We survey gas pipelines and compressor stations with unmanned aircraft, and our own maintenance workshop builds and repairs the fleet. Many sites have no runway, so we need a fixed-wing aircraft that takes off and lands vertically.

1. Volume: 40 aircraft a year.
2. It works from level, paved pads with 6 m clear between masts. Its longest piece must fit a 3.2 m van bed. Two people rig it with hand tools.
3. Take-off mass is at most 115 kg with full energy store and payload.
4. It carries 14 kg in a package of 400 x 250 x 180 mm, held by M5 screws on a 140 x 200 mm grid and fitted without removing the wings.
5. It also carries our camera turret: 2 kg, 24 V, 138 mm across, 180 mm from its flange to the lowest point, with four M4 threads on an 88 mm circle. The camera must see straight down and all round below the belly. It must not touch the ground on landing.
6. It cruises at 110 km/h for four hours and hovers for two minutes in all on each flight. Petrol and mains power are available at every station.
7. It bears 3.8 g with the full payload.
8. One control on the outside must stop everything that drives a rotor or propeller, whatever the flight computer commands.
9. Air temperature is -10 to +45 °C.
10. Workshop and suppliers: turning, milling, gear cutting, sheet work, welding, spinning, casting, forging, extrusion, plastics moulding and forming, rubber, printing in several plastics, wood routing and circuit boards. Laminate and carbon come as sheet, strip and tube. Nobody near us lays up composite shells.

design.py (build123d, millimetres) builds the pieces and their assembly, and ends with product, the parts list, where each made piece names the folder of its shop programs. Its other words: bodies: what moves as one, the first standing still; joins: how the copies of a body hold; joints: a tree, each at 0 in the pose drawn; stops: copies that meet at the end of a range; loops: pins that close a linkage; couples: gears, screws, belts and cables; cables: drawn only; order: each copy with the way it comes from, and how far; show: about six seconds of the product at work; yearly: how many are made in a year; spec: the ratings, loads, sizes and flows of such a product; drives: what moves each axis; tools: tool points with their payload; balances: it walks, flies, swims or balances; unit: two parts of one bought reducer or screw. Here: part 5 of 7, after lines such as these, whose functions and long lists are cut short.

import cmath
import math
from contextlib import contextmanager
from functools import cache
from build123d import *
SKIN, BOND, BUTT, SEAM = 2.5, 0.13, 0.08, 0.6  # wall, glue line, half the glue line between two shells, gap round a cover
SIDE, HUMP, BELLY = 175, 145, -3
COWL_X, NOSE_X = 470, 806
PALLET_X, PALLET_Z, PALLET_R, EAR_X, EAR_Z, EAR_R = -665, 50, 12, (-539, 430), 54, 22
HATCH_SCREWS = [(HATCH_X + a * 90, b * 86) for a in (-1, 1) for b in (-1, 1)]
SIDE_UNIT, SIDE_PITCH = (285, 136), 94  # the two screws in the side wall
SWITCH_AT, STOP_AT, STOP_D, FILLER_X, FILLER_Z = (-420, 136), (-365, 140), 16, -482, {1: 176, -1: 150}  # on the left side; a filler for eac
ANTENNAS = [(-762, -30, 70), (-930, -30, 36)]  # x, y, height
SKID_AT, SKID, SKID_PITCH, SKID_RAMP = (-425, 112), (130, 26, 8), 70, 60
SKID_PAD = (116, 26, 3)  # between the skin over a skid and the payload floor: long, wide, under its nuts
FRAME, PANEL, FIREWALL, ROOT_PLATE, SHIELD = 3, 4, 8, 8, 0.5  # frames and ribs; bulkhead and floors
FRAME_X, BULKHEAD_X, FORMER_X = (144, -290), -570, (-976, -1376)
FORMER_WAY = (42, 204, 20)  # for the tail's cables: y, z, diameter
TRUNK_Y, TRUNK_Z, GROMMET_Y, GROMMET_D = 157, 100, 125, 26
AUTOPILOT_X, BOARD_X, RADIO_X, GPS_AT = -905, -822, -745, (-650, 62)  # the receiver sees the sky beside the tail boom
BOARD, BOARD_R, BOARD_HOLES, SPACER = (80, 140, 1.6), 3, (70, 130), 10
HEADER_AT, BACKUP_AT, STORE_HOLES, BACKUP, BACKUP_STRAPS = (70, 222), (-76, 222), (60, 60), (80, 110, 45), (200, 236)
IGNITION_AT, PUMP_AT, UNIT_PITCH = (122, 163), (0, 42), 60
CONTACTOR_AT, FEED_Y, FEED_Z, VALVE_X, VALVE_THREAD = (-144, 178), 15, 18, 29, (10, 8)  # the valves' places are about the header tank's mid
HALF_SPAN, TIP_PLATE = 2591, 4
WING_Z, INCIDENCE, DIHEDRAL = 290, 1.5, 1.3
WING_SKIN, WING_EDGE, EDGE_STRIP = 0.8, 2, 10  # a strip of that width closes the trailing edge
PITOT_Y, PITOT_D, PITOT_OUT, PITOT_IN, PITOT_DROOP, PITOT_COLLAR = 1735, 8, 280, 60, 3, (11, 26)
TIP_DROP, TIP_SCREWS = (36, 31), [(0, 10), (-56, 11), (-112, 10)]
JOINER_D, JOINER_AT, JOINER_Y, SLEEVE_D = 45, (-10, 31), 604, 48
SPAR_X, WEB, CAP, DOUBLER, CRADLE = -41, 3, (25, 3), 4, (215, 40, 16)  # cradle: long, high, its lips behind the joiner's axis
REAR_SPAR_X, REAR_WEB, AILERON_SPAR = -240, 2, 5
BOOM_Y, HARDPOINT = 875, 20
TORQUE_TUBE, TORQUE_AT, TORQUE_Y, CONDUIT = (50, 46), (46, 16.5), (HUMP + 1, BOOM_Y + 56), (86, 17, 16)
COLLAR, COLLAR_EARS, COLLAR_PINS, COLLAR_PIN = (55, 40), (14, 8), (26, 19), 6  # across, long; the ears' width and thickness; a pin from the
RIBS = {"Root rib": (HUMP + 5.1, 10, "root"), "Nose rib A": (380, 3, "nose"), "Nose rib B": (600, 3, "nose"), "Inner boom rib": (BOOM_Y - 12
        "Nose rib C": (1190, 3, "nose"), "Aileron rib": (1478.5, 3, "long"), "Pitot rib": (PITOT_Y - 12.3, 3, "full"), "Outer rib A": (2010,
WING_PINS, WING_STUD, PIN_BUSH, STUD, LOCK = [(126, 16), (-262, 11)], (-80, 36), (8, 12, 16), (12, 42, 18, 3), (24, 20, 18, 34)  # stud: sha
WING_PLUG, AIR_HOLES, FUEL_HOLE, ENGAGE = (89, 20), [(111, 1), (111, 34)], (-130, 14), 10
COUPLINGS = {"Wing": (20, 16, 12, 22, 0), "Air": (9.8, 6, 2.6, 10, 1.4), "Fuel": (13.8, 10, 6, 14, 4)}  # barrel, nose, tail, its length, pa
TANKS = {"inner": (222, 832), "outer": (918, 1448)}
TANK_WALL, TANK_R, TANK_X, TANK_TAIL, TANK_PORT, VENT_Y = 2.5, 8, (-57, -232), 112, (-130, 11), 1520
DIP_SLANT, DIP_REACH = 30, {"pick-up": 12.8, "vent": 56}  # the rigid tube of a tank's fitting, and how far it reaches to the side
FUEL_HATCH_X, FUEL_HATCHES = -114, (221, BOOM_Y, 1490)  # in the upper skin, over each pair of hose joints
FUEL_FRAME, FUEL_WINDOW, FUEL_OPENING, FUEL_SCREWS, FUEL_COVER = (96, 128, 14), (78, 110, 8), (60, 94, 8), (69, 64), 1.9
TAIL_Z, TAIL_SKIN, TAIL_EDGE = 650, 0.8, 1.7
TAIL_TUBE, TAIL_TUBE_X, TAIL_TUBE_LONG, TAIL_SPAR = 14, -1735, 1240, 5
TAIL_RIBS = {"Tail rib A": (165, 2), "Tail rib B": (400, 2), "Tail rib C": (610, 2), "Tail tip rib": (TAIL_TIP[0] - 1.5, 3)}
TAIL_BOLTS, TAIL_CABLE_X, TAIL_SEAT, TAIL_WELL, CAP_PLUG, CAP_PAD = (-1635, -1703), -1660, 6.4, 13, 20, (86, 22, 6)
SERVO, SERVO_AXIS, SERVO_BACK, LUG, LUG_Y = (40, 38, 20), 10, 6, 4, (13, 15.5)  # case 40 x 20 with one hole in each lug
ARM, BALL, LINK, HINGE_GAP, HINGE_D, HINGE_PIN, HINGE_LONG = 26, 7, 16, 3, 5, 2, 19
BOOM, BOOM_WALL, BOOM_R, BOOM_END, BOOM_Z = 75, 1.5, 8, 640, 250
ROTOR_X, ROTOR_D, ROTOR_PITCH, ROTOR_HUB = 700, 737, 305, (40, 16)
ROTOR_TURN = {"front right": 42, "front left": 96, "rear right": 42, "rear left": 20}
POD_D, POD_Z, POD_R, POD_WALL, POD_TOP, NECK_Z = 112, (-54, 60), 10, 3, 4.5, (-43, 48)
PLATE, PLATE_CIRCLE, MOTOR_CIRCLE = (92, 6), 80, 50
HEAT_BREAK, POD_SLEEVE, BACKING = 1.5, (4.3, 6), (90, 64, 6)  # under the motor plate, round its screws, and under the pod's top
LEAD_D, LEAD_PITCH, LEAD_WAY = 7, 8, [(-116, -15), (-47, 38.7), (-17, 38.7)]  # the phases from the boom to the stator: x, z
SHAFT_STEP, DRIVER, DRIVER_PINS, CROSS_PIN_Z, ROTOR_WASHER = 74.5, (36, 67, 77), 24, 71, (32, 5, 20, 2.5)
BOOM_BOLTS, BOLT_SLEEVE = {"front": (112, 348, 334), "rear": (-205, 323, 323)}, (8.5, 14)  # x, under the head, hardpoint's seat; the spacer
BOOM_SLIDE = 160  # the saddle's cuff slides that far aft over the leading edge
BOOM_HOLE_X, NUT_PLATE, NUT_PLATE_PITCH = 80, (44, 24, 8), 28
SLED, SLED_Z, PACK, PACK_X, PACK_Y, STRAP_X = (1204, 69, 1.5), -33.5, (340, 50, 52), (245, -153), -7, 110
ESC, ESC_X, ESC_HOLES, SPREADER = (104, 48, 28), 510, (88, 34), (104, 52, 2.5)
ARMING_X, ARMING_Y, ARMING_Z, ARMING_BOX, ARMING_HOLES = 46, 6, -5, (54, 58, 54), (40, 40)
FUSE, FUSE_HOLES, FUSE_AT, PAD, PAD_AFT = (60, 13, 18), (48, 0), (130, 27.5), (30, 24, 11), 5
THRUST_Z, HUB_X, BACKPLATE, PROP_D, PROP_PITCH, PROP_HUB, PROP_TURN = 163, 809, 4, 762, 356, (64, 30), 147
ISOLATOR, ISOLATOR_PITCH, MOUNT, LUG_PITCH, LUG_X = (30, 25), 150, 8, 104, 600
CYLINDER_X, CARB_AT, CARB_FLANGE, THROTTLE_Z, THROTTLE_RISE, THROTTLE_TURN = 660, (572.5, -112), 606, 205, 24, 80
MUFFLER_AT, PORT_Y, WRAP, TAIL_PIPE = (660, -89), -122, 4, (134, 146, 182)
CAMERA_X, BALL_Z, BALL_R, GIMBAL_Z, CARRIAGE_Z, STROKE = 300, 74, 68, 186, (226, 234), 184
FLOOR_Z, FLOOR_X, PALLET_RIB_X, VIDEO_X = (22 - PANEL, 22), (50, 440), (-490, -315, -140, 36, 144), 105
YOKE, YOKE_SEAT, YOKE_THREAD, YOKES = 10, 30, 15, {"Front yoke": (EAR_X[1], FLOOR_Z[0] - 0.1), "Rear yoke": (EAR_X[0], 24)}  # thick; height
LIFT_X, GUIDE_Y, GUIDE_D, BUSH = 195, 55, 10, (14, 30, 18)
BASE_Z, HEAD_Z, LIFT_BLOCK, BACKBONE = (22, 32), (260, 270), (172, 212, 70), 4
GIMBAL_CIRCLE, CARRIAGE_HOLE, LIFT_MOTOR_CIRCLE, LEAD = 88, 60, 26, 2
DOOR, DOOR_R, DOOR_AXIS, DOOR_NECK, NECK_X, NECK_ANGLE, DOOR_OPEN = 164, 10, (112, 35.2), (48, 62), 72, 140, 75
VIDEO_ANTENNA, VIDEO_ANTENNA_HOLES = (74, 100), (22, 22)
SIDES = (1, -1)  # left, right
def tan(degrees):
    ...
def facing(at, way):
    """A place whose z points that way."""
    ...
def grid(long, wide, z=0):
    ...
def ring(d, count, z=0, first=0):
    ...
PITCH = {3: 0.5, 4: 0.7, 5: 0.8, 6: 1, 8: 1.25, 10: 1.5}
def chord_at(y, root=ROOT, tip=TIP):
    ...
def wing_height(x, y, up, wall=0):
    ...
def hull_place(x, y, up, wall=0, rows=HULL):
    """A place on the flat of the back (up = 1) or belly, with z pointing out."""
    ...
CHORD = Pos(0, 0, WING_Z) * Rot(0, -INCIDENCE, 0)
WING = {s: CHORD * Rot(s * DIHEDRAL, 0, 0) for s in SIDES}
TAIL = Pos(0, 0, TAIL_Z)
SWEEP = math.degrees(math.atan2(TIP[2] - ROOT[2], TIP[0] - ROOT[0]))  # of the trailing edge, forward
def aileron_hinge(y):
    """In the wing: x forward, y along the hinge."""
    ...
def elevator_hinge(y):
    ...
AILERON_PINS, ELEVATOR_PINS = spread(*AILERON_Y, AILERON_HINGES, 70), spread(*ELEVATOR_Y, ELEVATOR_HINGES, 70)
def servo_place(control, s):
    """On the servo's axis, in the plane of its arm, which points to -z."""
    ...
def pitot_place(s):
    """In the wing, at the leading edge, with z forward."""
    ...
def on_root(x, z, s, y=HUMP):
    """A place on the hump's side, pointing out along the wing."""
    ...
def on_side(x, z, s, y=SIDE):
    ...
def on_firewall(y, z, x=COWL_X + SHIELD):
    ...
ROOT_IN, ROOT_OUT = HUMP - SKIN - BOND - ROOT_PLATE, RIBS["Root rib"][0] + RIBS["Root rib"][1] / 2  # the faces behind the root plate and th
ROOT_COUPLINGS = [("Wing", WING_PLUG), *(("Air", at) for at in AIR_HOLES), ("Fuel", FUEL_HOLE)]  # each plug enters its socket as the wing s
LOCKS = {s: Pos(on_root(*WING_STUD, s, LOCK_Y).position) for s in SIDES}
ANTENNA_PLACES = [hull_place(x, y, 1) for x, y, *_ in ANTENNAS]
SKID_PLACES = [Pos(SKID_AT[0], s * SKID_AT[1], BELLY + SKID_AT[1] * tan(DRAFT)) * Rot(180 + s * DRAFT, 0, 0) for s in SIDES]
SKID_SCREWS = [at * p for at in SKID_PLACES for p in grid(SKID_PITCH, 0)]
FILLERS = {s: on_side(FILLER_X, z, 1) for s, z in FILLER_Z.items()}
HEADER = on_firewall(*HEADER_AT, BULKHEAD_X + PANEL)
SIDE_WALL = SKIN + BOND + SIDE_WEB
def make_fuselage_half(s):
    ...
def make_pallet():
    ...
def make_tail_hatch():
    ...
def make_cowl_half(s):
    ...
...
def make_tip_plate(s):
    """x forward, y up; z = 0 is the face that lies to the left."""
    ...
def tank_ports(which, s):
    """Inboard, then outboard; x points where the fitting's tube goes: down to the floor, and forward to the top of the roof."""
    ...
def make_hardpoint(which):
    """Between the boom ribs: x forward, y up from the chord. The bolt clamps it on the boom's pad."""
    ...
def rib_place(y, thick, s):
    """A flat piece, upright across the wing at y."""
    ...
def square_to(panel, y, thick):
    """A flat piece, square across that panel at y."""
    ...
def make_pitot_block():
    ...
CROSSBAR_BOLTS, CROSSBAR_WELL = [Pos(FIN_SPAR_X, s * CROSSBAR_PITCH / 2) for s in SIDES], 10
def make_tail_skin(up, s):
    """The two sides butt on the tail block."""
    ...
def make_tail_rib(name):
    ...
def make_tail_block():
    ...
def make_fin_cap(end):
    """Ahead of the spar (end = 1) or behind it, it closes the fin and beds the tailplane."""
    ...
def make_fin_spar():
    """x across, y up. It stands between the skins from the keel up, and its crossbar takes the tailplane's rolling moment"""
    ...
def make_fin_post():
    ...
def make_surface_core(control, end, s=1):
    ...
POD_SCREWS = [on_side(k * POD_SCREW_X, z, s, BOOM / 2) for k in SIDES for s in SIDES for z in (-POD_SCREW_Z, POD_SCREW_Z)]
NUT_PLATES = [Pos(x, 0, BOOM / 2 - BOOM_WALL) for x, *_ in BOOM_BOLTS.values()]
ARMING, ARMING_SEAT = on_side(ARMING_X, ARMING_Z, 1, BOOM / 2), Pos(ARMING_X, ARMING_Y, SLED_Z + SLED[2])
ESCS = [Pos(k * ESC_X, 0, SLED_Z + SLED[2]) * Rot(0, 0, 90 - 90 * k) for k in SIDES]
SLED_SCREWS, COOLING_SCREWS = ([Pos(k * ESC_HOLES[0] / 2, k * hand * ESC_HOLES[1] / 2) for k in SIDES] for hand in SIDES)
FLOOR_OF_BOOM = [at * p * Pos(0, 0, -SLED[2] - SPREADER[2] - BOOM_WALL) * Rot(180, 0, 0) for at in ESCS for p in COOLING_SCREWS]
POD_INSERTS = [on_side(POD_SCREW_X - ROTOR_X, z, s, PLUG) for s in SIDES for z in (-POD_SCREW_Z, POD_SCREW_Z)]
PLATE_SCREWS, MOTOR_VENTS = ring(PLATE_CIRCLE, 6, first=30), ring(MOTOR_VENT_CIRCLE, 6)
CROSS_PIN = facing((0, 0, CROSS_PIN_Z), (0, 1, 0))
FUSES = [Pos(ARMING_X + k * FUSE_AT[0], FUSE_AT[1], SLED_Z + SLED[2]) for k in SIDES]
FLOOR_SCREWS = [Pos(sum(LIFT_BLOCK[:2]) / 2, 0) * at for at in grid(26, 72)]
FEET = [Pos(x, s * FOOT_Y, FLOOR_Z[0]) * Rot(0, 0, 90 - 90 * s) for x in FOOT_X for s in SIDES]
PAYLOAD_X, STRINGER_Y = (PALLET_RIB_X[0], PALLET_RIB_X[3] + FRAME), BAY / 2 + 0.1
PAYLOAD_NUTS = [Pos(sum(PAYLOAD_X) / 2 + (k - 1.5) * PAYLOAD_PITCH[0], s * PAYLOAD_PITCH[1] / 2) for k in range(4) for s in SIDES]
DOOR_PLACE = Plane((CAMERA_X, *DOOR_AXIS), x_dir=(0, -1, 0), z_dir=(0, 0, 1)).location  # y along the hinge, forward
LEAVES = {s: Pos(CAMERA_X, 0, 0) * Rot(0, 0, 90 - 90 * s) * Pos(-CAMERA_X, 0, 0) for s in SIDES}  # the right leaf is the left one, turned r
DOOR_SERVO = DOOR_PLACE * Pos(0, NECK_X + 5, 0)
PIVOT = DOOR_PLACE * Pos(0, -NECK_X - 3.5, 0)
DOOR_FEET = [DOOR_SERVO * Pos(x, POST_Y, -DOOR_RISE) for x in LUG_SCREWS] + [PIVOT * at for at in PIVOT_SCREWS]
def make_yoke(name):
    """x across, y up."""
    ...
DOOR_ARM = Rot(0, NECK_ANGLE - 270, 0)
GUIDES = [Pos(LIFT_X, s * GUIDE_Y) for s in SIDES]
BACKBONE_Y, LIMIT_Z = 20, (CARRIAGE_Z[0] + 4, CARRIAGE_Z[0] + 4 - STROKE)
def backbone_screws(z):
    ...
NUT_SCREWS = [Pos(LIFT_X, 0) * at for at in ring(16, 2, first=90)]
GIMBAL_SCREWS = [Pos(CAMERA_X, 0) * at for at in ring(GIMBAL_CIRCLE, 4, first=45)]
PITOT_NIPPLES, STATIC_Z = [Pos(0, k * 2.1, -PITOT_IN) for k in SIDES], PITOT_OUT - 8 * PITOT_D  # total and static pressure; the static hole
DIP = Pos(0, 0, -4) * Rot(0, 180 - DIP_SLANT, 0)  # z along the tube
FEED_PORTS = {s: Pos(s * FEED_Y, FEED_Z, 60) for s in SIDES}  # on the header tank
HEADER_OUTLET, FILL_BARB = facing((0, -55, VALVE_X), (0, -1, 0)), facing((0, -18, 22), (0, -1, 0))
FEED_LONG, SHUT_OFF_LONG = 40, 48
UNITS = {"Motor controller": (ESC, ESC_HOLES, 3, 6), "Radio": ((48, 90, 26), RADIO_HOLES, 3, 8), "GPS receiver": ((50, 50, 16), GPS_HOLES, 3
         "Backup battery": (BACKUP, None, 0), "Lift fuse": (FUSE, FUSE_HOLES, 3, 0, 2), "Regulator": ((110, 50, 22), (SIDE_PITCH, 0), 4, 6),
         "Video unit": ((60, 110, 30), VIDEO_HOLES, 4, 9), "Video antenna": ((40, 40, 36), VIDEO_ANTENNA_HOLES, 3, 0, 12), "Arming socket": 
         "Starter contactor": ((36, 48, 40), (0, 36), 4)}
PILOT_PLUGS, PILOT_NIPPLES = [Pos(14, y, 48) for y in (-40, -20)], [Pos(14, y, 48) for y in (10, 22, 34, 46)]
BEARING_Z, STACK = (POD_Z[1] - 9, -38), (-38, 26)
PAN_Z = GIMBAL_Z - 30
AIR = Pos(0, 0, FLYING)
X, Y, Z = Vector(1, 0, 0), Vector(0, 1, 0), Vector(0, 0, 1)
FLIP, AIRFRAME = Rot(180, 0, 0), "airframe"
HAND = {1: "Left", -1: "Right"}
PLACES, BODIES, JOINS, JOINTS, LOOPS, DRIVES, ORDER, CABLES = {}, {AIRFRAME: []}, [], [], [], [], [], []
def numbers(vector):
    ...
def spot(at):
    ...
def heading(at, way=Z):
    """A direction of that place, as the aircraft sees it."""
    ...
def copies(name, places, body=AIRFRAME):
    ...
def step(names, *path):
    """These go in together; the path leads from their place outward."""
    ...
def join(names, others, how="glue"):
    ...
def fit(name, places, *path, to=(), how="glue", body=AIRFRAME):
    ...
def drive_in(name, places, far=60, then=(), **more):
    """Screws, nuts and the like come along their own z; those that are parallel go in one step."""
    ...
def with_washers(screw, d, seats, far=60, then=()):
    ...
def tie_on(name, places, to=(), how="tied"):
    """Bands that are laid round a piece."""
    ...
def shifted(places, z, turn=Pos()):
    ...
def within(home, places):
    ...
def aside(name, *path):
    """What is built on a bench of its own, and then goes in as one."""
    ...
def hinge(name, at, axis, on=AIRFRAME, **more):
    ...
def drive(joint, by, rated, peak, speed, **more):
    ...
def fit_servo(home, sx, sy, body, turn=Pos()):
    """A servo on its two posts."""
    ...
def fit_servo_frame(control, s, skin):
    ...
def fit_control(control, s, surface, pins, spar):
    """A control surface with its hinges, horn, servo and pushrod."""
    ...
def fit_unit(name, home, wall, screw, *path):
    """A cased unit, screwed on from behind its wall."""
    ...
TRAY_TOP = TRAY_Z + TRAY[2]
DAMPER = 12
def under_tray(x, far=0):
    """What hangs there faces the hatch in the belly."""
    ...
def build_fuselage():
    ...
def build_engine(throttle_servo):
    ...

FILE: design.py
def build_wing(s):
    wing, up, outward = WING[s], heading(CHORD) * 150, Y * s
    lower, inside = fit(f"{HAND[s]} lower wing skin", [wing], Z), []
    web = lambda x, thick=WEB: CHORD * Plane((x - s * thick / 2, 0, 0), x_dir=outward, z_dir=X * s).location
    cores = {-1: [fit(core_name(-1, end, s), [wing], up, to=lower)[0] for end in SIDES]}
    nose = fit(f"{HAND[s]} wing nose strip", [wing], heading(wing, X) * -20, up, to=lower)
    caps = fit("Spar cap", [cap_place(-1, s)], up, to=lower)
    webs = fit("Spar web", [web(SPAR_X)], up, to=caps)
    doubler = fit("Spar doubler", [web(SPAR_X - WEB / 2 - 0.1 - DOUBLER / 2, DOUBLER)], up, to=caps + webs)
    rear_spar = fit("Rear spar", [web(REAR_SPAR_X, REAR_WEB)], up)
    middle = sum(EDGE_RUN) / 2
    inside += fit("Edge strip", [wing * Pos(chord_at(middle)[1], s * middle, 0) * Rot(0, 0, -s * SWEEP)], up)
    hinges = wing * aileron_hinge(s * surface_run("aileron")[0])
    spar = fit("Aileron spar", [hinges], up)
    ribs = {}
    for name, (y, thick, kind) in RIBS.items():
        if kind == "root":
            with aside(f"{HAND[s].lower()} root rib", outward * -60):
                ribs[name] = fit(name, [rib_place(y, thick, s)], Z)
                fit("Wing stud", [Plane(on_root(*WING_STUD, s, ROOT_OUT).position, x_dir=Z, z_dir=outward).location], outward * 60, to=ribs[name])  # stud, pins and plugs are set in the fuselage's jig
                drive_in("Wing pin", [on_root(*pin, s, ROOT_OUT - 24) for pin in WING_PINS], to=ribs[name])
                for coupling, at in ROOT_COUPLINGS:
                    drive_in(f"{coupling} plug", [on_root(*at, s, ROOT_OUT)], to=ribs[name])
        elif kind == "tip":
            ribs[name] = fit(name, [square_to(wing, s * y, thick)], outward * 60)
        else:
            ribs[name] = fit(name, [rib_place(y, thick, s)], up, to=webs + doubler * (kind == "boom"))
        if kind == "boom":
            face = Pos(0, 0, thick) if s * (y - BOOM_Y) < 0 else FLIP
            drive_in("Rib bush", [rib_place(y, thick, s) * Pos(*at) * face for at in (CONDUIT[:2], TANK_PORT)], 12, to=ribs[name])
        inside += ribs[name]
    tube = CHORD * facing((TORQUE_AT[0], s * TORQUE_Y[0], TORQUE_AT[1] + rise(TORQUE_Y[0])), (0, s, tan(DIHEDRAL)))
    collars = []
    for name, side in (("Root rib", 1), ("Inner boom rib", -1), ("Outer boom rib", 1)):
        y, way = rib_face(name, side) + side * COLLAR[0] / 2 * tan(DIHEDRAL), Vector(0, s, tan(DIHEDRAL)) * side
        seat = CHORD * Plane((TORQUE_AT[0], s * y, TORQUE_AT[1] + rise(y)), x_dir=X, z_dir=way).location
        seat *= Rot(0, 0, -2 * math.degrees(math.atan2(*COLLAR_PINS[::-1])) * (s * side > 0))
        collars += fit("Torque collar", [seat], heading(seat) * 4, up, to=ribs[name])
        pins = shifted(within(seat, COLLAR_HOLES), COLLAR_EARS[1] - 14)
        drive_in("Collar pin", pins, COLLAR[1] + 10, [up], to=collars[-1:] + ribs[name])
    middles = (rib_face("Root rib", 1) + CRADLE[0] / 2, rib_face("Nose rib B", -1) - CRADLE[0] / 2)
    cradles = fit("Sleeve cradle", [CHORD * Plane((JOINER_AT[0], s * y - CRADLE[0] / 2, JOINER_AT[1]), x_dir=X, z_dir=Y).location for y in middles], up, to=webs)
    fit("Wing sleeve", [on_root(*JOINER_AT, s, HUMP + 0.1)], outward * -500, to=cradles + ribs["Root rib"] + ribs["Nose rib A"] + ribs["Nose rib B"])
    fit("Torque tube", [tube], heading(tube) * -850, to=collars + [ribs[name][0] for name, (y, *_) in RIBS.items() if y < TORQUE_Y[1]])
    for which in BOOM_BOLTS:
        fit(f"{which.capitalize()} hardpoint", [rib_place(BOOM_Y, HARDPOINT, s)], up, to=ribs["Inner boom rib"] + ribs["Outer boom rib"])
    socket = fit("Pitot block", [wing * pitot_place(s)], up, to=ribs["Pitot rib"])
    for which in TANKS:
        with aside(f"{HAND[s].lower()} {which} tank", up):
            tank = fit(f"{HAND[s]} {which} tank", [wing], Z, to=lower)
            for kind, port in zip(DIP_REACH, within(wing, tank_ports(which, s))):
                fit(f"Tank {kind}", [port], heading(port) * 4, heading(port * DIP) * -130, to=tank, how="weld")  # ultrasonically, without turning
    floor, ahead = (wing_height(TANK_PORT[0] + x, VENT_Y, -1, WING_SKIN + BOND) for x in (0, 1))
    drive_in("Vent valve", [wing * Pos(TANK_PORT[0], s * VENT_Y, floor) * Rot(0, math.degrees(math.atan(floor - ahead)), 0)], 150, to=lower)
    fit_servo_frame("aileron", s, lower)
    caps = fit("Spar cap", [cap_place(1, s)], up, to=webs + doubler)
    hatches = [wing * fuel_hatch_place(y, s) for y in FUEL_HATCHES]
    with aside(f"{HAND[s].lower()} upper skin", up):
        upper = fit(f"{HAND[s]} upper wing skin", [wing], Z, to=lower + caps + nose)
        cores[1] = [fit(core_name(1, end, s), [wing], -up, to=upper)[0] for end in SIDES]
        for at in hatches:
            frame = fit("Fuel hatch frame", [at], -up, to=upper)
            drive_in("Insert M3", within(at, shifted(FUEL_SEATS, -FUEL_COVER)), 20, to=frame, how="press")
    join(inside + spar, lower + upper)
    join(rear_spar, [ribs[name][0] for name, (*_, kind) in RIBS.items() if kind in ("root", "boom", "long")])
    for nose_core, rear_core in cores.values():
        join(inside[2:-1], [nose_core])
        join(rear_spar + [copy for name, (_, _, kind) in RIBS.items() if kind == "full" for copy in ribs[name]], [rear_core])
    for at in hatches:
        drive_in("Fuel hatch", [at], 30)
        drive_in("Button screw M3x6 with nylon patch", within(at, FUEL_SEATS), 30)
    drive_in("Pitot probe", [wing * pitot_place(s)], 100, to=socket)
    fit_control("aileron", s, hinges, [hinges * Pos(0, y, 0) for y in surface_run("aileron")[2]], spar)
    plate = square_to(wing, s * (HALF_SPAN - TIP_PLATE / 2), TIP_PLATE)
    fit(f"{HAND[s]} tip plate", [plate], outward * 40)
    drive_in("Countersunk screw M3x10 with nylon patch", [plate * facing((*at, TIP_PLATE * (s < 0)), (0, 0, -s)) for at in TIP_SCREWS])


def build_tail():
    spar, up = fit("Elevator spar", [TAIL * elevator_hinge(0)], Z), Z * 60
    lower = {s: fit(f"{HAND[s]} lower tail skin", [TAIL], -up) for s in SIDES}
    noses = {s: fit("Tail nose strip", [TAIL * Rot(90 - 90 * s, 0, 0)], X * -20, up) for s in SIDES}
    block_ = fit("Tail block", [TAIL], up)
    ribs = lambda name: fit(name, [square_to(TAIL, s * TAIL_RIBS[name][0], TAIL_RIBS[name][1]) for s in SIDES], up, to=spar)
    threaded = [copy for name in list(TAIL_RIBS)[:-1] for copy in ribs(name)]
    fit("Tail tube", [TAIL * facing((TAIL_TUBE_X, -TAIL_TUBE_LONG / 2, 0), Y)], Y * 1600, to=block_ + threaded)
    inside = threaded + ribs("Tail tip rib")
    for k, s in enumerate(SIDES):
        fit_servo_frame("elevator", s, lower[s])
        join(noses[s] + spar + block_ + inside[k::2], lower[s] + fit(f"{HAND[s]} upper tail skin", [TAIL], up, to=lower[s]))
    for s in SIDES:
        fit_control("elevator", s, TAIL * elevator_hinge(s * surface_run("elevator")[0]), [TAIL * elevator_hinge(s * y) for y in ELEVATOR_PINS], spar)


BOOMS = {s: Pos(0, s * BOOM_Y, BOOM_Z) for s in SIDES}
# 160 rpm a volt, on 48 V under load. A rotor lifts a quarter of 102 kg at 5,550 rpm and 8.5 N m, and 1.4 to 1.6 times that at full speed and 14 N m
ROTOR_RPM = 6900


def rotor_name(end, s):
    return f"{'front' if end > 0 else 'rear'} {HAND[s].lower()}"


def pod_place(end, s):
    return BOOMS[s] * Pos(end * ROTOR_X, 0, 0) * Rot(0, 0, 90 - 90 * end)


def rotor_place(end, s):
    return BOOMS[s] * Pos(end * ROTOR_X, 0, 0) * Rot(0, 0, ROTOR_TURN[rotor_name(end, s)])


def build_pod(end, s):
    name, home, shaft = rotor_name(end, s) + " rotor", pod_place(end, s), rotor_place(end, s)
    top, sideways = home * Pos(0, 0, POD_Z[1]), heading(home, Y) * -120
    left = fit("Left pod half", [home], Z)
    fit("Backing ring", shifted([top], -POD_TOP - BACKING[2]), sideways)
    right = fit("Right pod half", [home], sideways, to=left, how="weld")  # by vibration
    for half, seats in ((left, POD_INSERTS[:2]), (right, POD_INSERTS[2:])):
        drive_in("Insert M4", within(home, seats), to=half, how="press")
    drive_in("Heat break", shifted([top], -HEAT_BREAK))
    drive_in("Pod sleeve", within(top, shifted(PLATE_SCREWS, -POD_TOP)))
    drive_in("Motor plate", [top])
    drive_in("Button screw M4x16 with thread lock", within(top, shifted(PLATE_SCREWS, PLATE[1])))
    motor = copies("Motor stator", [home]) + copies("Motor bell", [shaft], name)
    races = copies("Motor bearing outer ring", [home * Pos(0, 0, z) for z in BEARING_Z]) + copies("Motor bearing inner ring", [shaft * Pos(0, 0, z) for z in BEARING_Z], name)
    step(motor + races, Z * -220)
    drive_in("Button screw M5x14 with thread lock", within(top, ring(MOTOR_CIRCLE, 4, PLATE[1], 45)))
    with aside(name + " driver", Z * 60):
        driver = fit("Rotor driver", [shaft], Z, body=name)
        drive_in("Drive pin", within(shaft, grid(DRIVER_PINS, 0, DRIVER[1])), to=driver, how="press", body=name)
    drive_in("Cross pin", shifted([shaft * CROSS_PIN], -15), to=driver, how="press", body=name)
    hinge(name, shaft, Z * (end * s))
    drive(name, motor, 10, 15, 6 * ROTOR_RPM)


def build_boom(s):
    home = BOOMS[s]
    boom = fit("Boom", [home], Z)
    for at in NUT_PLATES:
        fit("Nut plate", [home * at], Z * -2, X * math.copysign(900, at.position.X))
        drive_in("Button screw M4x8 with thread lock", within(home * at, grid(NUT_PLATE_PITCH, 0, BOOM_WALL)))
    with aside(f"{HAND[s].lower()} sled", X * 1300):
        sled = fit("Battery sled", [home * Pos(0, 0, SLED_Z)], Z)
        for at in ESCS:
            fit("Motor controller", [home * at], Z * 60)
            drive_in("Button screw M3x6 with thread lock", within(home * at, shifted(SLED_SCREWS, -SLED[2], FLIP)), 30)
            fit("Heat spreader", [home * at * Pos(0, 0, -SLED[2] - SPREADER[2])], Z * -30, to=sled)
        for name, at in (*(("Lift fuse", at) for at in FUSES), ("Arming socket", ARMING_SEAT)):
            fit_unit(name, home * at, SLED[2], "Button screw M3x6 with thread lock", Z * 60)
        for x, plate in zip(PACK_X, NUT_PLATES):
            pack = fit("Lift pack", [home * Pos(x, PACK_Y, SLED_Z + SLED[2])], Z * 80)
            tie_on("Pack strap", [home * Pos(x + k * STRAP_X, PACK_Y, SLED_Z) for k in SIDES], pack)
            drive_in("Pack pad", [home * Pos(plate.position.X - PAD_AFT, 0, SLED_Z + SLED[2] + PACK[2])], to=pack)
    drive_in("Button screw M3x12 with nylon patch", within(home, FLOOR_OF_BOOM))
    step(copies("Arming plug", [home * ARMING]) + copies("Arming ring", [home * ARMING]), Y * 60)
    for end in SIDES:
        with aside(rotor_name(end, s) + " pod", X * end * 100):
            build_pod(end, s)
    drive_in("Button screw M4x8 with thread lock", within(home, POD_SCREWS))
    pads = drive_in("Boom pad", within(home, shifted(NUT_PLATES, BOOM_WALL)), to=boom)
    front = fit(f"{HAND[s]} front saddle", [home], Z * 60, to=boom + pads[:1])
    fit(f"{HAND[s]} rear saddle", [home], Z * 60, to=boom + front + pads[1:])


DOORS = {s: f"{HAND[s].lower()} camera door" for s in SIDES}


def doors(angle):
    return {name: angle for name in DOORS.values()}

def build_lift():
    """The camera on its lift."""
    x0, on_axis, up = LIFT_BLOCK[0], lambda z: Pos(LIFT_X, 0, z), {"body": "camera lift"}
    base = fit("Lift base", [Pos()], Z)
    outer, inner = copies("Screw bearing outer ring", [on_axis(BASE_Z[1] - 7)]), copies("Screw bearing inner ring", [on_axis(BASE_Z[1] - 7)], "lead screw")
    step(outer + inner, Z * 30)
    join(outer, base)
    rods = drive_in("Guide rod", shifted(GUIDES, BASE_Z[0] + 2))
    join(rods, base)
    with aside("carriage", Z * 300):
        carriage = fit("Carriage", [Pos()], Z, **up)
        drive_in("Guide bush", shifted(GUIDES, CARRIAGE_Z[0]), to=carriage, how="press", **up)
        nut, screw = copies("Lead nut", [on_axis(CARRIAGE_Z[0])], **up), copies("Lead screw", [on_axis(BASE_Z[1] - 6)], "lead screw")
        step(nut + screw, Z * -240)
        join(screw, inner)
        drive_in("Cap screw M3x10 with thread lock", shifted(NUT_SCREWS, CARRIAGE_Z[0] - 3.5, FLIP), 200, **up)
        centre = Pos(CAMERA_X, 0, 0)
        with aside("gimbal", Z * -60):
            gimbal = copies("Gimbal base", [centre], **up) + copies("Gimbal yoke", [centre], "camera pan") + copies("Camera ball", [centre], "camera tilt")
            step(gimbal, Z * -60)
            drive_in("Gimbal spacer", shifted(GIMBAL_SCREWS, GIMBAL_Z), **up)
        drive_in("Cap screw M4x16 with thread lock", shifted(GIMBAL_SCREWS, CARRIAGE_Z[1]), **up)
    collars = drive_in("Stop collar", shifted(GUIDES, CARRIAGE_Z[0] + BUSH[1] - 10))
    JOINS.extend([a, b, "clamp"] for a, b in zip(collars, rods))  # collars and coupling come with their own slit and screw
    coupling = fit("Coupling", [on_axis(HEAD_Z[0] - 23)], Z * 60, to=screw, how="clamp", body="lead screw")
    with aside("lift head", Z * 60):
        fit("Lift head", [Pos()], Z)
        motor = copies("Lift motor", [on_axis(HEAD_Z[1])]) + copies("Lift motor shaft", [on_axis(HEAD_Z[1] - 21.1)], "lead screw")
        step(motor, Z * 60)
        drive_in("Cap screw M3x16 with thread lock", within(on_axis(HEAD_Z[0]), shifted(ring(LIFT_MOTOR_CIRCLE, 4, first=45), 0, FLIP)))
    join(coupling, motor[1:], "clamp")
    fit("Lift backbone", [on_firewall(0, 0, x0 - BACKBONE)], X * -40)
    drive_in("Cap screw M4x12 with thread lock", shifted(backbone_screws(BASE_Z) + backbone_screws(HEAD_Z), BACKBONE))
    drive_in("Limit switch", [facing((x0 - BACKBONE, 0, z), -X) for z in LIMIT_Z])
    JOINTS.append({"name": "camera lift", "type": "slide", "on": AIRFRAME, "moves": "camera lift", "at": spot(on_axis(CARRIAGE_Z[0])), "axis": [0, 0, -1], "range": [0, STROKE], "after": doors(DOOR_OPEN)})
    hinge("lead screw", on_axis(CARRIAGE_Z[0]), Z)
    hinge("camera pan", centre * Pos(0, 0, PAN_Z), Z, "camera lift")
    hinge("camera tilt", centre * Pos(0, 0, BALL_Z), Y, "camera pan", range=[-10, 90])
    drive("camera lift", motor, 150, 300, 30)
    drive("camera pan", gimbal[:2], 0.3, 0.6, 120)
    drive("camera tilt", gimbal[1:], 0.3, 0.6, 120)


def build_door(s):
    name, (axis, home, pivot) = DOORS[s], within(LEAVES[s], (DOOR_PLACE, DOOR_SERVO, PIVOT))
    with aside(f"{name} servo", Z * 60):
        fit("Door servo bracket", [home], Z)
        servo = fit_servo(home, 1, 1, name, DOOR_ARM)
    lug = fit("Door pivot", [pivot], Z * 60)
    drive_in("Tapping screw 2.9x13", shifted(within(LEAVES[s], DOOR_FEET), -PANEL, FLIP))
    fit("Camera door", [axis], Z * -5, Y * s * -14, Z * -120, body=name)
    drive_in("Door pin", [pivot * facing((0, 7, 0), -Y)], 40, to=lug)
    drive_in("Cap screw M3x12 with thread lock", [home * facing((0, -8, 0), -Y)], 40, body=name)
    drive_in("Button screw M3x16", [home * DOOR_ARM * facing((0, 2, -ARM), Y)], 60, body=name)
    drive_in("Lock nut M3", [home * DOOR_ARM * facing((0, -8, -ARM), -Y)], 40, body=name)
    hinge(name, axis, Y, range=[0, DOOR_OPEN])
    drive(name, servo, 3, 5, 120)


def build_floor():
    floor = fit("Camera floor", [Pos(0, 0, FLOOR_Z[0])], Z)
    fit("Door sill", [leaf * Pos(CAMERA_X, 0, 0) for leaf in LEAVES.values()], Z * -40, to=floor)
    for s in SIDES:
        build_door(s)
    with aside("camera", Z * 360):
        build_lift()
    with_washers("Cap screw M4x12 with thread lock", 4, shifted(FLOOR_SCREWS, FLOOR_Z[0], FLIP))
    fit_unit("Video unit", Pos(VIDEO_X, 0, FLOOR_Z[1]), PANEL, "Button screw M4x12 with thread lock", X * -100)
    fit_unit("Video antenna", Pos(*VIDEO_ANTENNA, FLOOR_Z[1]), PANEL, "Button screw M3x12 with nylon patch", Z * 60)


def build_pallet():
    pallet = fit("Pallet", [Pos()], Z)
    drive_in("Belly skid", SKID_PLACES)
    pads = fit("Skid pad", SKID_PADS, Z * 100, to=pallet)
    drive_in("Countersunk screw M4x20", shifted(SKID_SCREWS, SKID[2]))
    with_washers("Lock nut M4", 4, shifted(SKID_SCREWS, -SKIN - SKID_PAD[2], FLIP), 120)
    ribs = fit("Pallet rib", [on_firewall(0, 0, x) for x in PALLET_RIB_X], Z * 100, to=pallet)
    yokes = [fit(name, [on_firewall(0, 0, x - YOKE / 2)], Z * 100, to=pallet)[0] for name, (x, _) in YOKES.items()]
    stringers = fit("Stringer", [square_to(Pos(), s * (STRINGER_Y + FRAME / 2), FRAME) for s in SIDES], Z * 100, to=ribs + yokes)
    with aside("payload floor", Z * 120):
        floor = fit("Payload floor", [Pos(0, 0, FLOOR_Z[0])], Z, to=ribs[:4] + stringers + pads)
        drive_in("Payload nut M5", shifted(PAYLOAD_NUTS, FLOOR_Z[0], FLIP), to=floor, how="press")
    for at in FEET:
        drive_in("Insert M4", [at], to=drive_in("Floor foot", [at], to=pallet), how="press")
    with aside("camera floor", Z * 120):
        build_floor()
    with_washers("Cap screw M4x12 with thread lock", 4, shifted(FEET, PANEL))


def build_aircraft():
    build_engine(build_fuselage())
    fit("Wing joiner", [on_root(*JOINER_AT, 1, -JOINER_Y)], Y * 900)
    for s in SIDES:
        with aside(f"{HAND[s].lower()} wing", Y * s * 500):
            build_wing(s)
        drive_in("Cap screw M5x50 with nylon patch", shifted([LOCKS[s]], LOCK[3]), 80)
    with aside("tailplane", Z * 80):
        build_tail()
    with_washers("Cap screw M6x35 with nylon patch", 6, [TAIL * Pos(x, 0, TAIL_SEAT) for x in TAIL_BOLTS])
    with_washers("Cap screw M4x16 with nylon patch", 4, within(TAIL, shifted(CROSSBAR_BOLTS, TAIL_SEAT)))
    for s in SIDES:
        with aside(f"{HAND[s].lower()} boom", Vector(BOOM_SLIDE, 0, -1.5), Z * -300):
            build_boom(s)
        (x0, head, seat), (x1, rear, _) = BOOM_BOLTS.values()
        drive_in("Bolt spacer", [Pos(x0, s * BOOM_Y, seat)], 100)
        drive_in("Cap screw M8x70 with nylon patch", [Pos(x0, s * BOOM_Y, head)], 100)
        drive_in("Cap screw M8x45 with nylon patch", [Pos(x1, s * BOOM_Y, rear)], 100)
    with aside("pallet", Z * -400):
        build_pallet()
    drive_in("Button screw M5x20 with nylon patch", [on_side(x, EAR_Z, s, SIDE + 0.09) for x in EAR_X for s in SIDES])
    fit("Tail hatch", [Pos()], Z * -60)
    drive_in("Button screw M4x10 with nylon patch", [hull_place(x, y, -1, -2) for x, y in HATCH_SCREWS])
    for end in SIDES:
        for s in SIDES:
            seat, turning = rotor_place(end, s) * Pos(0, 0, DRIVER[2]), {"body": rotor_name(end, s) + " rotor"}
            drive_in("Anticlockwise rotor" if end * s > 0 else "Clockwise rotor", [seat], **turning)
            drive_in("Rotor washer", shifted([seat], ROTOR_HUB[1]), **turning)
            drive_in("Dome nut M10 with thread lock", shifted([seat], ROTOR_HUB[1] + ROTOR_WASHER[1]), **turning)


# ================================================================ cables and hoses
# Plugs of the power board: x, y
PLUGS = {"generator": (22, -58), "right wing": (28, -12), "left wing": (28, 2), "transponder": (28, 16), "engine": (25, 48),
         "backup": (-21, -62), "switch": (-7, -60), "pallet": (-26.5, -17), "autopilot": (-20.5, 4), "tail": (-23.5, 48), "lift enable": (-22.5, 26.5)}
PLUG_HIGH, LOOM_Z = BOARD[2] + 10, 118
# The lift controllers' enable line is a twisted pair of 0.14 mm2, feed and return, on two poles of each root plug
ENABLE_D, ENABLE_FINISH, ENABLE_POLES = 2.5, "blue rubber", (WING_PLUG[0] - 4, WING_PLUG[1])
ENABLE_LANES, ENABLE_DROP = {1: (0.5, 0.5), -1: (-4, -3)}, (1.3, 3)  # of the front and rear controller's pair: off the conduit's middle, and off the middle of the boom's hole


def cable(d, *corners, finish="black rubber", home=Pos(), ends_on=AIRFRAME):
    """A cable along these corners, each rounded to three and a half diameters where there is room."""
    points = [(AIR * (p if isinstance(p, Location) else home * Pos(p))).position for p in corners]
    legs = [b - a for a, b in zip(points, points[1:])]
    through = [(points[0], legs[0])]
    for k, (a, b) in enumerate(zip(legs, legs[1:])):
        cut = min(max(3.5 * d * tan(a.get_angle(b) / 2), d), a.length * (0.48 if k else 0.95), b.length * (0.48 if k + 2 < len(legs) else 0.95))
        through += [(points[k + 1] - a.normalized() * cut, a), (points[k + 1] + b.normalized() * cut, b)]
    through.append((points[-1], legs[-1]))
    CABLES.append({"d": d, "finish": finish, "through": [[AIRFRAME if k + 2 < len(through) else ends_on, numbers(p), numbers(way.normalized())] for k, (p, way) in enumerate(through)]})


def from_plug(name, aside_=0, z=LOOM_Z):
    x, y = PLUGS[name]
    plug = (under_tray(BOARD_X, SPACER) * Pos(x, y - aside_, PLUG_HIGH)).position
    return [tuple(plug), (plug.X, plug.Y, z)]


def down_to_trunk(s, lane):
    """From under the tray through the bulkhead and along the side wall."""
    y, z = s * (104 + 6 * lane), TRUNK_Z - 14 + 7 * lane
    return [(-670 - 6 * lane, y, z), (-530, y, z), (-400, s * TRUNK_Y, z)]


def up_to_root(s, y, x):
    """From under the tray through the bulkhead, up between header tank and battery, and out from under the tail boom."""
    return [(-660, s * y, 130), (x, s * y, 130), (x, s * y, 220), (-400, s * (22 + y), 226), (-300, s * (60 + y), 276)]


def through_firewall(s, lane, y, z):
    return [(360, s * TRUNK_Y, TRUNK_Z - 14 + 7 * lane), (430, y, z)]


def lay_fuselage():
    fuel, air = {"finish": "yellow plastic"}, {"finish": "white plastic"}
    front, wall = COWL_X + SHIELD, SIDE - SIDE_WALL - 11
    inboard, outboard = ({kind: face + k * size[3] for kind, size in COUPLINGS.items()} for face, k in ((ROOT_IN, -1), (ROOT_OUT, 1)))  # the tails of the root's couplings
    pilot, radio, battery = under_tray(AUTOPILOT_X, DAMPER), under_tray(RADIO_X, UNITS["Radio"][0][2]), BULKHEAD_X + PANEL + BACKUP[2]
    lead = lambda at, far=20: [at, at * Pos(0, 0, far)]
    cable(6.5, *from_plug("generator"), *down_to_trunk(-1, 2), (170, -TRUNK_Y, 100), (200, -wall, 122), (SIDE_UNIT[0] - 55, -wall, 122))
    # The starter's leads; its plus passes the contactor
    contactor = lambda y, z, out=0: (BULKHEAD_X + PANEL + UNITS["Starter contactor"][0][2] + out, CONTACTOR_AT[0] + y, CONTACTOR_AT[1] + z)
    to_regulator = lambda lane: [(-400, -TRUNK_Y, TRUNK_Z - 14 + 7 * lane), (170, -TRUNK_Y, TRUNK_Z - 14 + 7 * lane), (200, -wall, 100 + 12 * lane), (SIDE_UNIT[0] - 55, -wall, 100 + 12 * lane)]
    cable(5, (battery, -90, 188), (battery + 30, -90, 188), contactor(8, 10, 35), contactor(8, 10), finish="red rubber")
    cable(5, contactor(-8, -10), contactor(-8, -10, 35), *to_regulator(3), finish="red rubber")
    cable(5, (battery, -80, 176), (battery + 35, -80, 176), *to_regulator(4))
    cable(8, (SIDE_UNIT[0] + 55, -wall, 136), (380, -wall, 136), (435, -128, 97), (520, -128, 97), (535, -85, 128), (550, -57, THRUST_Z), (LUG_X + 2, -57, THRUST_Z))
    cable(3.5, *from_plug("engine", -4), *down_to_trunk(-1, 0), *through_firewall(-1, 0, -120, 105), (494, -120, 105), (494, -100, 135), (494, -100, THROTTLE_Z - SERVO_BACK - SERVO[1]))
    # Two of the stop button's contacts feed ignition, pump and shut-off valve, and the contactor's coil
    stop = lambda x, z=0: (STOP_AT[0] + x, SIDE - 25, STOP_AT[1] + z)
    from_stop = lambda lane: [stop(7.4, 2 * lane - 3), stop(22, 2 * lane - 3), (-316, TRUNK_Y, TRUNK_Z - 14 + 7 * lane), (-280, TRUNK_Y, TRUNK_Z - 14 + 7 * lane)]
    to_stop = lambda z: [(-450, 146, 118 + z), stop(-40, z - 22), stop(-20, z), stop(-7.2, z)]
    cable(5, *from_plug("engine"), *down_to_trunk(1, 2)[:2], *to_stop(-2))
    cable(4, *from_stop(2), *through_firewall(1, 2, 125, 107), (486, 125, 107), (486, 125, IGNITION_AT[1] - 38))
    cable(3.5, *from_stop(1), *through_firewall(1, 1, 119, 97), (492, 119, 97), (492, 100, 62), (492, 30, 66), (492, 15, PUMP_AT[1] + 16))
    outlet = HEADER * HEADER_OUTLET * Pos(0, 0, SHUT_OFF_LONG)
    valve = outlet.position + Z * 30
    cable(3, valve + X * 11, valve + X * 40, *to_stop(2))
    cable(3, contactor(0, -24, -16), contactor(0, -50, -16), (-508, -120, 116), (-508, 100, 116), *to_stop(0))
    # Its third contact breaks the enable line's feed; the line forks there to the two wing sockets
    cable(ENABLE_D, *from_plug("lift enable", z=96), *down_to_trunk(1, 1)[:2], (-450, 141, 98), stop(0, -38), stop(0, -7.4), finish=ENABLE_FINISH)
    for s, across in zip(SIDES, ([], [(-420, 110, 232), (-420, -42, 232)])):
        cable(ENABLE_D, stop(2 * s, 7.2), stop(2 * s, 60), *across, (-300, s * 86, 276), (30, s * 78, 284), *(on_root(*ENABLE_POLES, s, y) for y in (86, inboard["Wing"])), finish=ENABLE_FINISH)
    cable(6, (front + 30, 122, 180), (540, 122, 180), (570, 80, 245), (650, -60, 245), (CYLINDER_X, PORT_Y + 6, THRUST_Z + 62), finish="red rubber")
    cable(6, outlet, (valve.X, valve.Y, 86), (-400, TRUNK_Y, 86), *through_firewall(1, 0, 130, 95), (front + 22, 130, 95), (front + 22, 115, PUMP_AT[1]), (front + 22, 56, PUMP_AT[1]), **fuel)
    cable(6, (front + 22, -62, PUMP_AT[1]), (front + 22, -105, PUMP_AT[1]), (CARB_AT[0], CARB_AT[1], 80), (*CARB_AT, THRUST_Z - 42), **fuel)
    cable(4, *from_plug("transponder"), *down_to_trunk(1, 3), (170, TRUNK_Y, 107), (200, wall, 128), (SIDE_UNIT[0] - 55, wall, 128))
    antennas = [at * Pos(0, 0, z) for at in ANTENNA_PLACES for z in (-30, -12)]
    cable(3, (SIDE_UNIT[0] - 55, wall, 146), (195, wall, 146), (165, TRUNK_Y, 114), *down_to_trunk(1, 4)[::-1], (-740, 116, 130), (-770, 112, 195), (-860, -45, 190), (ANTENNAS[1][0], -45, 205), *antennas[2:])
    cable(3, *lead(radio * Pos(-10, 30)), (RADIO_X - 10, -112, 124), (RADIO_X - 10, -112, 215), (RADIO_X - 14, -30, 215), *antennas[:2])
    cable(6, *from_plug("switch", z=110), (-740, 134, 124), (-550, 130, 124), (SWITCH_AT[0], 120, SWITCH_AT[1]), (SWITCH_AT[0], SIDE - 18, SWITCH_AT[1]))
    cable(6.5, *from_plug("backup", z=102), (-680, -60, 120), (battery - 14, -60, 120), (battery - 14, -60, BACKUP_AT[1] - BACKUP[1] / 2))
    cable(5, *from_plug("autopilot", z=88), *lead(pilot * Pos(-11, -15, 46), 24)[::-1])
    cable(3.5, *lead(pilot * PILOT_PLUGS[0], 16), *lead(radio * Pos(0, -20), 45)[::-1])
    cable(3.5, *lead(pilot * PILOT_PLUGS[1], 16), (-700, 60, 110), (-690, 0, 140), (-690, 0, 210), (*GPS_AT, 210), (*GPS_AT, TRAY_TOP + 16))
    aft = lambda y: [*from_plug("tail", y, 122), (-868, y - 86, 122), (-945, y - 86, 122), (-1000, y - 60, 135), *((x, y - FORMER_WAY[0], FORMER_WAY[1]) for x in (-1340, -1400)), (-1480, y, 222)]
    servo = servo_place("rudder", -1)
    cable(3.5, *aft(-4), servo * Pos(30, -75, 5), servo * Pos(-10, -75, 5), servo * Pos(-10, -44, 5))
    for s in SIDES:
        servo = TAIL * servo_place("elevator", s)
        cable(3.5, *aft(2 + 2 * s), (-1570, 2 + 2 * s, 330), (TAIL_CABLE_X, 2.5 * s, 580), (TAIL_CABLE_X, 2.5 * s, TAIL_Z + 2), servo * Pos(15, -s * 100, 3), servo * Pos(15, -s * 44, 3))
        cable(5, *from_plug(f"{HAND[s].lower()} wing", z=124), *up_to_root(s, 5, -536), (40, s * 70, 284), *(on_root(*WING_PLUG, s, y) for y in (80, inboard["Wing"])))
        for k, (at, nipple) in enumerate(zip(AIR_HOLES, PITOT_NIPPLES)):  # total and static pressure
            probe = WING[s] * pitot_place(s) * nipple
            cable(4, *lead(pilot * PILOT_NIPPLES[1 - s + k], 16), *up_to_root(s, 13 + 6 * k, -526), (70, s * 60, 292), on_root(*at, s, 90), on_root(*at, s, inboard["Air"]), **air)
            cable(4, on_root(*at, s, outboard["Air"]), on_root(*at, s, 200), *along_conduit(s, PITOT_Y - 50, 3.5, 5 * k - 2.5), probe * Pos(0, -s * 4, -18), probe, **air)
        port = lambda y: WING[s] * Pos(TANK_PORT[0], s * y, TANK_PORT[1])
        feed = HEADER * FEED_PORTS[s]
        cable(6, FILLERS[s] * Pos(0, 0, -14), (FILLER_X, feed.position.Y, FILLER_Z[s]), feed * FILL_BARB, **fuel)
        cable(9, feed * Pos(0, 0, FEED_LONG), feed * Pos(0, 0, 84), (-300, s * 50, 262), (-170, s * 50, 296), on_root(*FUEL_HOLE, s, 70), on_root(*FUEL_HOLE, s, inboard["Fuel"]), **fuel)
        cable(9, on_root(*FUEL_HOLE, s, outboard["Fuel"]), port(TANKS["inner"][0] - 12), **fuel)
        cable(9, port(TANKS["inner"][1] + 12), port(TANKS["outer"][0] - 12), **fuel)
        cable(9, port(TANKS["outer"][1] + 12), port(VENT_Y - 6), **fuel)


def along_conduit(s, last, fore, up):
    stops = [y for y in (RIBS["Nose rib A"][0] - 30, TORQUE_Y[1] + 20, RIBS["Nose rib C"][0] - 30) if y < last] + [last]
    return [WING[s] * Pos(conduit(y)[0] + fore, s * y, conduit(y)[1] + up) for y in stops]


def lay_wing(s):
    plug, servo = [on_root(*WING_PLUG, s, y) for y in (ROOT_OUT + COUPLINGS["Wing"][3], 220)], WING[s] * servo_place("aileron", s)
    spar = lambda x: WING[s] * Pos(x, s * SERVO_WAY, spar_middle(SERVO_WAY))
    cable(3.5, *plug, *along_conduit(s, SERVO_WAY - 40, -1.5, 4), spar(-10), spar(-95), WING[s] * Pos(-95, s * (PITOT_Y + 10), 14), servo * Pos(-5, -s * 62, 5), servo * Pos(-5, -s * 44, 5))
    home, side, esc = BOOMS[s], PACK_Y + PACK[1] / 2, ESC_X - ESC[0] / 2
    for end in SIDES:
        x, fore, up = BOOM_HOLE_X + 1.5 - 1.6 * end, -2 - end, 1.5 * end - 1.2
        cable(3, *plug, *along_conduit(s, BOOM_Y - 40, fore, up), WING[s] * Pos(CONDUIT[0] + fore, s * BOOM_Y, CONDUIT[1] + up), (x, 0, 26), (x, 24, 26), (end * 425, 24, 26), (end * (esc - 14), 14, -8), (end * esc, 14, -8), home=home)
        x, y, (fore, up) = BOOM_HOLE_X + end * ENABLE_DROP[0], ENABLE_DROP[1], ENABLE_LANES[end]  # the enable pair lies beside the controller's signal lead
        cable(ENABLE_D, *(on_root(*ENABLE_POLES, s, far) for far in (ROOT_OUT + COUPLINGS["Wing"][3], 220)), *along_conduit(s, BOOM_Y - 40, fore, up), WING[s] * Pos(CONDUIT[0] + fore, s * BOOM_Y + y, CONDUIT[1] + up),
              (x, y, 29), (x, 28, 29), (end * 425, 28, 29), (end * (esc - 14), 20, -8), (end * esc, 20, -8), finish=ENABLE_FINISH, home=home)
        for y in (-LEAD_PITCH, 0, LEAD_PITCH):
            cable(LEAD_D, (ESC_X + ESC[0] / 2 - ROTOR_X, y, LEAD_WAY[0][1]), *((x, y, z) for x, z in LEAD_WAY), home=pod_place(end, s))
    red = {"finish": "red rubber", "home": home}
    for end, x in zip(SIDES, PACK_X):  # pack, fuse, arming plug, controller, and back
        lane = lambda far, z: (ARMING_X + end * far, FUSE_AT[1], z)
        socket = ARMING_BOX[0] / 2
        cable(7, (ARMING_X + end * 215, side, -22), lane(190, -22), lane(FUSE_AT[0] + FUSE[0] / 2, -22), **red)
        cable(7, lane(FUSE_AT[0] - FUSE[0] / 2, -22), lane(84, -22), lane(48, -8), lane(socket, -8), **red)
        cable(7, lane(socket, 2), (end * 420, FUSE_AT[1], 2), (end * 442, 8, -20), (end * esc, 4, -20), **red)
        cable(7, (end * esc, -16, -18), (x + end * PACK[0] / 2, -16, -18), home=home)
        for d, z in ((4, 10), (2.5, 15)):  # for charging: the pack's minus, and the data lead of its balancer and thermistor
            cable(d, (ARMING_X + end * 70, side, z), lane(45, z), lane(socket, z), home=home)


def lay_pallet():
    top, back = FLOOR_Z[1] + 30, LIFT_BLOCK[0] - BACKBONE - 24
    cable(5, *from_plug("pallet"), *down_to_trunk(-1, 1), (20, -TRUNK_Y, 93), (VIDEO_X, -110, 38), (VIDEO_X, -55, 38))
    cable(3.5, (VIDEO_X, 20, top), (VIDEO_X, 20, 300), (LIFT_X - 15, 0, 300))
    cable(3, (VIDEO_X + 10, 0, top), (VIDEO_X + 10, 0, LIMIT_Z[0]), (back, 0, LIMIT_Z[0]))
    cable(3, (VIDEO_X + 30, 0, LIMIT_Z[1]), (back, 0, LIMIT_Z[1]))
    cable(3.5, (VIDEO_X, 55, 38), (VIDEO_X, 132, 52), (445, 132, 54), (445, 100, 36), DOOR_SERVO * Pos(12, SERVO_BACK + SERVO[1], 0))
    cable(3.5, (VIDEO_X + 20, -55, 38), (VIDEO_X + 20, -100, 36), LEAVES[-1] * DOOR_SERVO * Pos(12, SERVO_BACK + SERVO[1], 0))
    cable(3, (VIDEO_ANTENNA[0] + 6, 55, 32), (VIDEO_ANTENNA[0] + 6, VIDEO_ANTENNA[1] - 20, 32))
    cable(5, (VIDEO_X, -40, top), (VIDEO_X, -40, 120), (170, -100, 230), (CAMERA_X, -100, 262), (CAMERA_X, 0, 262), (CAMERA_X, 0, GIMBAL_Z + 14), ends_on="camera lift")


build_aircraft()
lay_fuselage()
lay_pallet()
for side in SIDES:
    lay_wing(side)


# ================================================================ materials, finishes and bought units
PPSU, PA12, FOAM, LAMINATE, ALLOY, SHEET = "PPSU", "PA12", "foam", "phenolic laminate", "aluminium 6061-T6", "aluminium 5052-H32"
HARD_ALLOY, ALUMINIUM, STEEL, CARBON, PLASTIC = "aluminium 7075-T6", "aluminium", "steel", "carbon fibre", "PA6"
GREY, DARK, BLACK, PALE = "#cbc9c4 paint", "#454643 paint", "#222423 paint", "#aaa6a0 plastic"
MATT, WHITE, BLUE, AMBER = "#2a2a2a plastic", "#e6e4de plastic", "#2c4f8f plastic", "#a8752c plastic"
GLASS, CREAM, FILLED = "#a9b58c plastic", "#d9cf9a plastic", "#cbc9c4 plastic"
FILLED_NYLON, MOULDED_BLACK = "PA6-GF30", "#222423 plastic"
ENGINE, CARBURETTOR = "single-cylinder four-stroke petrol engine 190 cc 7.5 kW with decompressor and 400 W brushless starter-generator with Hall sensor", "carburettor 24 mm with air filter"
MOTOR, SERVO_UNIT = "brushless outrunner motor 86 mm 52 V 10 kW 160 rpm/V with Hall sensor, on two 6001 bearings", "sealed CAN servo 24 V 5 N m"
GIMBAL, GEAR_MOTOR, ANTENNA = "day and infrared camera gimbal with pan and tilt motors and slip ring 24 V 25 W", "planetary gear motor 32 mm 24 V 20 W 900 rpm with encoder", "whip antenna 900 MHz"

ARMING_PLUG = "anti-spark arming plug with an M40 x 1.5 locking ring, two bridges of 150 A, 300 A for seconds"


def made(name, material, finish):
    return {"folder": name.lower().replace(" ", "_"), "material": material, "finish": finish}


def bought(what, material, finish, grams, tapped_holes=(), **more):
    return {"bought": what, "material": material, "finish": finish, "grams": grams, **({"threads": tapped_holes} if tapped_holes else {}), **more}


def threads(places, d, a, b, male=False, pitch=None):
    return [{"male": male, "d": d, "pitch": pitch or PITCH[d], "from": numbers((at * Pos(0, 0, a)).position), "to": numbers((at * Pos(0, 0, b)).position)} for at in places]


def unit_threads(name):
    return threads(grid(*UNITS[name][1]), UNITS[name][2], 0, 9)

if __name__ == "__main__":
    assembly = Compound(children=[
        *[at * make_fuselage_half(1) for at in PLACES["Left fuselage half"]],  # Left fuselage half
        *[at * make_fuselage_half(-1) for at in PLACES["Right fuselage half"]],  # Right fuselage half
        *[at * make_pallet() for at in PLACES["Pallet"]],  # Pallet
        *[at * make_tail_hatch() for at in PLACES["Tail hatch"]],  # Tail hatch
        *[at * make_cowl_half(1) for at in PLACES["Left cowl half"]],  # Left cowl half
        *[at * make_baffle_frame(1) for at in PLACES["Left baffle frame"]],  # Left baffle frame
        *[at * make_cowl_half(-1) for at in PLACES["Right cowl half"]],  # Right cowl half
        *[at * make_baffle_frame(-1) for at in PLACES["Right baffle frame"]],  # Right baffle frame
        *[at * make_fin_cap(1) for at in PLACES["Fin cap"]],  # Fin cap
        *[at * make_fin_cap(-1) for at in PLACES["Rear fin cap"]],  # Rear fin cap
        *[at * make_fin_spar() for at in PLACES["Fin spar"]],  # Fin spar
        *[at * make_tail_skid() for at in PLACES["Tail skid"]],  # Tail skid
        *[at * make_belly_skid() for at in PLACES["Belly skid"]],  # Belly skid
        *[at * make_firewall() for at in PLACES["Firewall"]],  # Firewall
        *[at * make_firewall(SHIELD) for at in PLACES["Heat shield"]],  # Heat shield
        *[at * make_wing_frame(FRAME_X[0]) for at in PLACES["Front wing frame"]],  # Front wing frame
        *[at * make_wing_frame(FRAME_X[1]) for at in PLACES["Rear wing frame"]],  # Rear wing frame
        *[at * make_bulkhead() for at in PLACES["Bulkhead"]],  # Bulkhead
        *[at * make_former(FORMER_X[0]) for at in PLACES["Front former"]],  # Front former
        *[at * make_former(FORMER_X[1]) for at in PLACES["Rear former"]],  # Rear former
        *[at * make_root_plate() for at in PLACES["Root plate"]],  # Root plate
        *[at * make_wing_lock() for at in PLACES["Wing lock"]],  # Wing lock
        *[at * make_wing_stud() for at in PLACES["Wing stud"]],  # Wing stud
        *[at * make_longeron(1) for at in PLACES["Left longeron"]],  # Left longeron
        *[at * make_side_web(1) for at in PLACES["Left side web"]],  # Left side web
        *[at * make_side_web(-1) for at in PLACES["Right side web"]],  # Right side web
        *[at * make_firewall_post() for at in PLACES["Firewall post"]],  # Firewall post
        *[at * make_tail_spigot() for at in PLACES["Tail spigot"]],  # Tail spigot
        *[at * make_yoke("Front yoke") for at in PLACES["Front yoke"]],  # Front yoke
        *[at * make_yoke("Rear yoke") for at in PLACES["Rear yoke"]],  # Rear yoke
        *[at * make_cowl_bracket(1) for at in PLACES["Left cowl bracket"]],  # Left cowl bracket
        *[at * make_baffle(1) for at in PLACES["Left baffle"]],  # Left baffle
        *[at * make_longeron(-1) for at in PLACES["Right longeron"]],  # Right longeron
        *[at * make_cowl_bracket(-1) for at in PLACES["Right cowl bracket"]],  # Right cowl bracket
        *[at * make_baffle(-1) for at in PLACES["Right baffle"]],  # Right baffle
        *[at * make_cleat() for at in PLACES["Cleat"]],  # Cleat
        *[at * make_battery_stop() for at in PLACES["Battery stop"]],  # Battery stop
        *[at * make_fin_post() for at in PLACES["Fin post"]],  # Fin post
        *[at * make_avionics_tray() for at in PLACES["Avionics tray"]],  # Avionics tray
        *[at * make_board() for at in PLACES["Power board"]],  # Power board
        *[at * make_wing_skin(1, 1) for at in PLACES["Left upper wing skin"]],  # Left upper wing skin
        *[at * make_wing_skin(-1, 1) for at in PLACES["Left lower wing skin"]],  # Left lower wing skin
        *[at * make_tip_plate(1) for at in PLACES["Left tip plate"]],  # Left tip plate
        *[at * make_wing_skin(1, -1) for at in PLACES["Right upper wing skin"]],  # Right upper wing skin
        *[at * make_wing_skin(-1, -1) for at in PLACES["Right lower wing skin"]],  # Right lower wing skin
        *[at * make_tip_plate(-1) for at in PLACES["Right tip plate"]],  # Right tip plate
        *[at * make_rib("Root rib") for at in PLACES["Root rib"]],  # Root rib
        *[at * make_rib("Nose rib A") for at in PLACES["Nose rib A"]],  # Nose rib A
        *[at * make_rib("Nose rib B") for at in PLACES["Nose rib B"]],  # Nose rib B
        *[at * make_rib("Inner boom rib") for at in PLACES["Inner boom rib"]],  # Inner boom rib
        *[at * make_rib("Outer boom rib") for at in PLACES["Outer boom rib"]],  # Outer boom rib
        *[at * make_rib("Nose rib C") for at in PLACES["Nose rib C"]],  # Nose rib C
        *[at * make_rib("Aileron rib") for at in PLACES["Aileron rib"]],  # Aileron rib
        *[at * make_rib("Pitot rib") for at in PLACES["Pitot rib"]],  # Pitot rib
        *[at * make_rib("Outer rib A") for at in PLACES["Outer rib A"]],  # Outer rib A
        *[at * make_rib("Outer rib B") for at in PLACES["Outer rib B"]],  # Outer rib B
        *[at * make_rib("Tip rib") for at in PLACES["Tip rib"]],  # Tip rib
        *[at * make_spar_web() for at in PLACES["Spar web"]],  # Spar web
        *[at * make_rear_spar() for at in PLACES["Rear spar"]],  # Rear spar
        *[at * make_edge_strip() for at in PLACES["Edge strip"]],  # Edge strip
        *[at * make_core(1, 1, 1) for at in PLACES["Left upper nose core"]],  # Left upper nose core
        *[at * make_core(1, -1, 1) for at in PLACES["Left upper rear core"]],  # Left upper rear core
        *[at * make_core(-1, 1, 1) for at in PLACES["Left lower nose core"]],  # Left lower nose core
        *[at * make_core(-1, -1, 1) for at in PLACES["Left lower rear core"]],  # Left lower rear core
        *[at * make_core(1, 1, -1) for at in PLACES["Right upper nose core"]],  # Right upper nose core
        *[at * make_core(1, -1, -1) for at in PLACES["Right upper rear core"]],  # Right upper rear core
        *[at * make_core(-1, 1, -1) for at in PLACES["Right lower nose core"]],  # Right lower nose core
        *[at * make_core(-1, -1, -1) for at in PLACES["Right lower rear core"]],  # Right lower rear core
        *[at * make_hinge_spar("aileron") for at in PLACES["Aileron spar"]],  # Aileron spar
        *[at * make_hardpoint("front") for at in PLACES["Front hardpoint"]],  # Front hardpoint
        *[at * make_hardpoint("rear") for at in PLACES["Rear hardpoint"]],  # Rear hardpoint
        *[at * make_pitot_block() for at in PLACES["Pitot block"]],  # Pitot block
        *[at * make_tail_skin(1, 1) for at in PLACES["Left upper tail skin"]],  # Left upper tail skin
        *[at * make_tail_skin(-1, 1) for at in PLACES["Left lower tail skin"]],  # Left lower tail skin
        *[at * make_tail_skin(1, -1) for at in PLACES["Right upper tail skin"]],  # Right upper tail skin
        *[at * make_tail_skin(-1, -1) for at in PLACES["Right lower tail skin"]],  # Right lower tail skin
        *[at * make_tail_block() for at in PLACES["Tail block"]],  # Tail block
        *[at * make_hinge_spar("elevator") for at in PLACES["Elevator spar"]],  # Elevator spar
        *[at * make_tail_rib("Tail rib A") for at in PLACES["Tail rib A"]],  # Tail rib A
        *[at * make_tail_rib("Tail rib B") for at in PLACES["Tail rib B"]],  # Tail rib B
        *[at * make_tail_rib("Tail rib C") for at in PLACES["Tail rib C"]],  # Tail rib C
        *[at * make_tail_rib("Tail tip rib") for at in PLACES["Tail tip rib"]],  # Tail tip rib
        *[at * make_surface_core("aileron", -1) for at in PLACES["Left inner aileron core"]],  # Left inner aileron core
        *[at * make_surface_core("aileron", 1) for at in PLACES["Left outer aileron core"]],  # Left outer aileron core
        *[at * make_surface_core("aileron", 1, -1) for at in PLACES["Right inner aileron core"]],  # Right inner aileron core
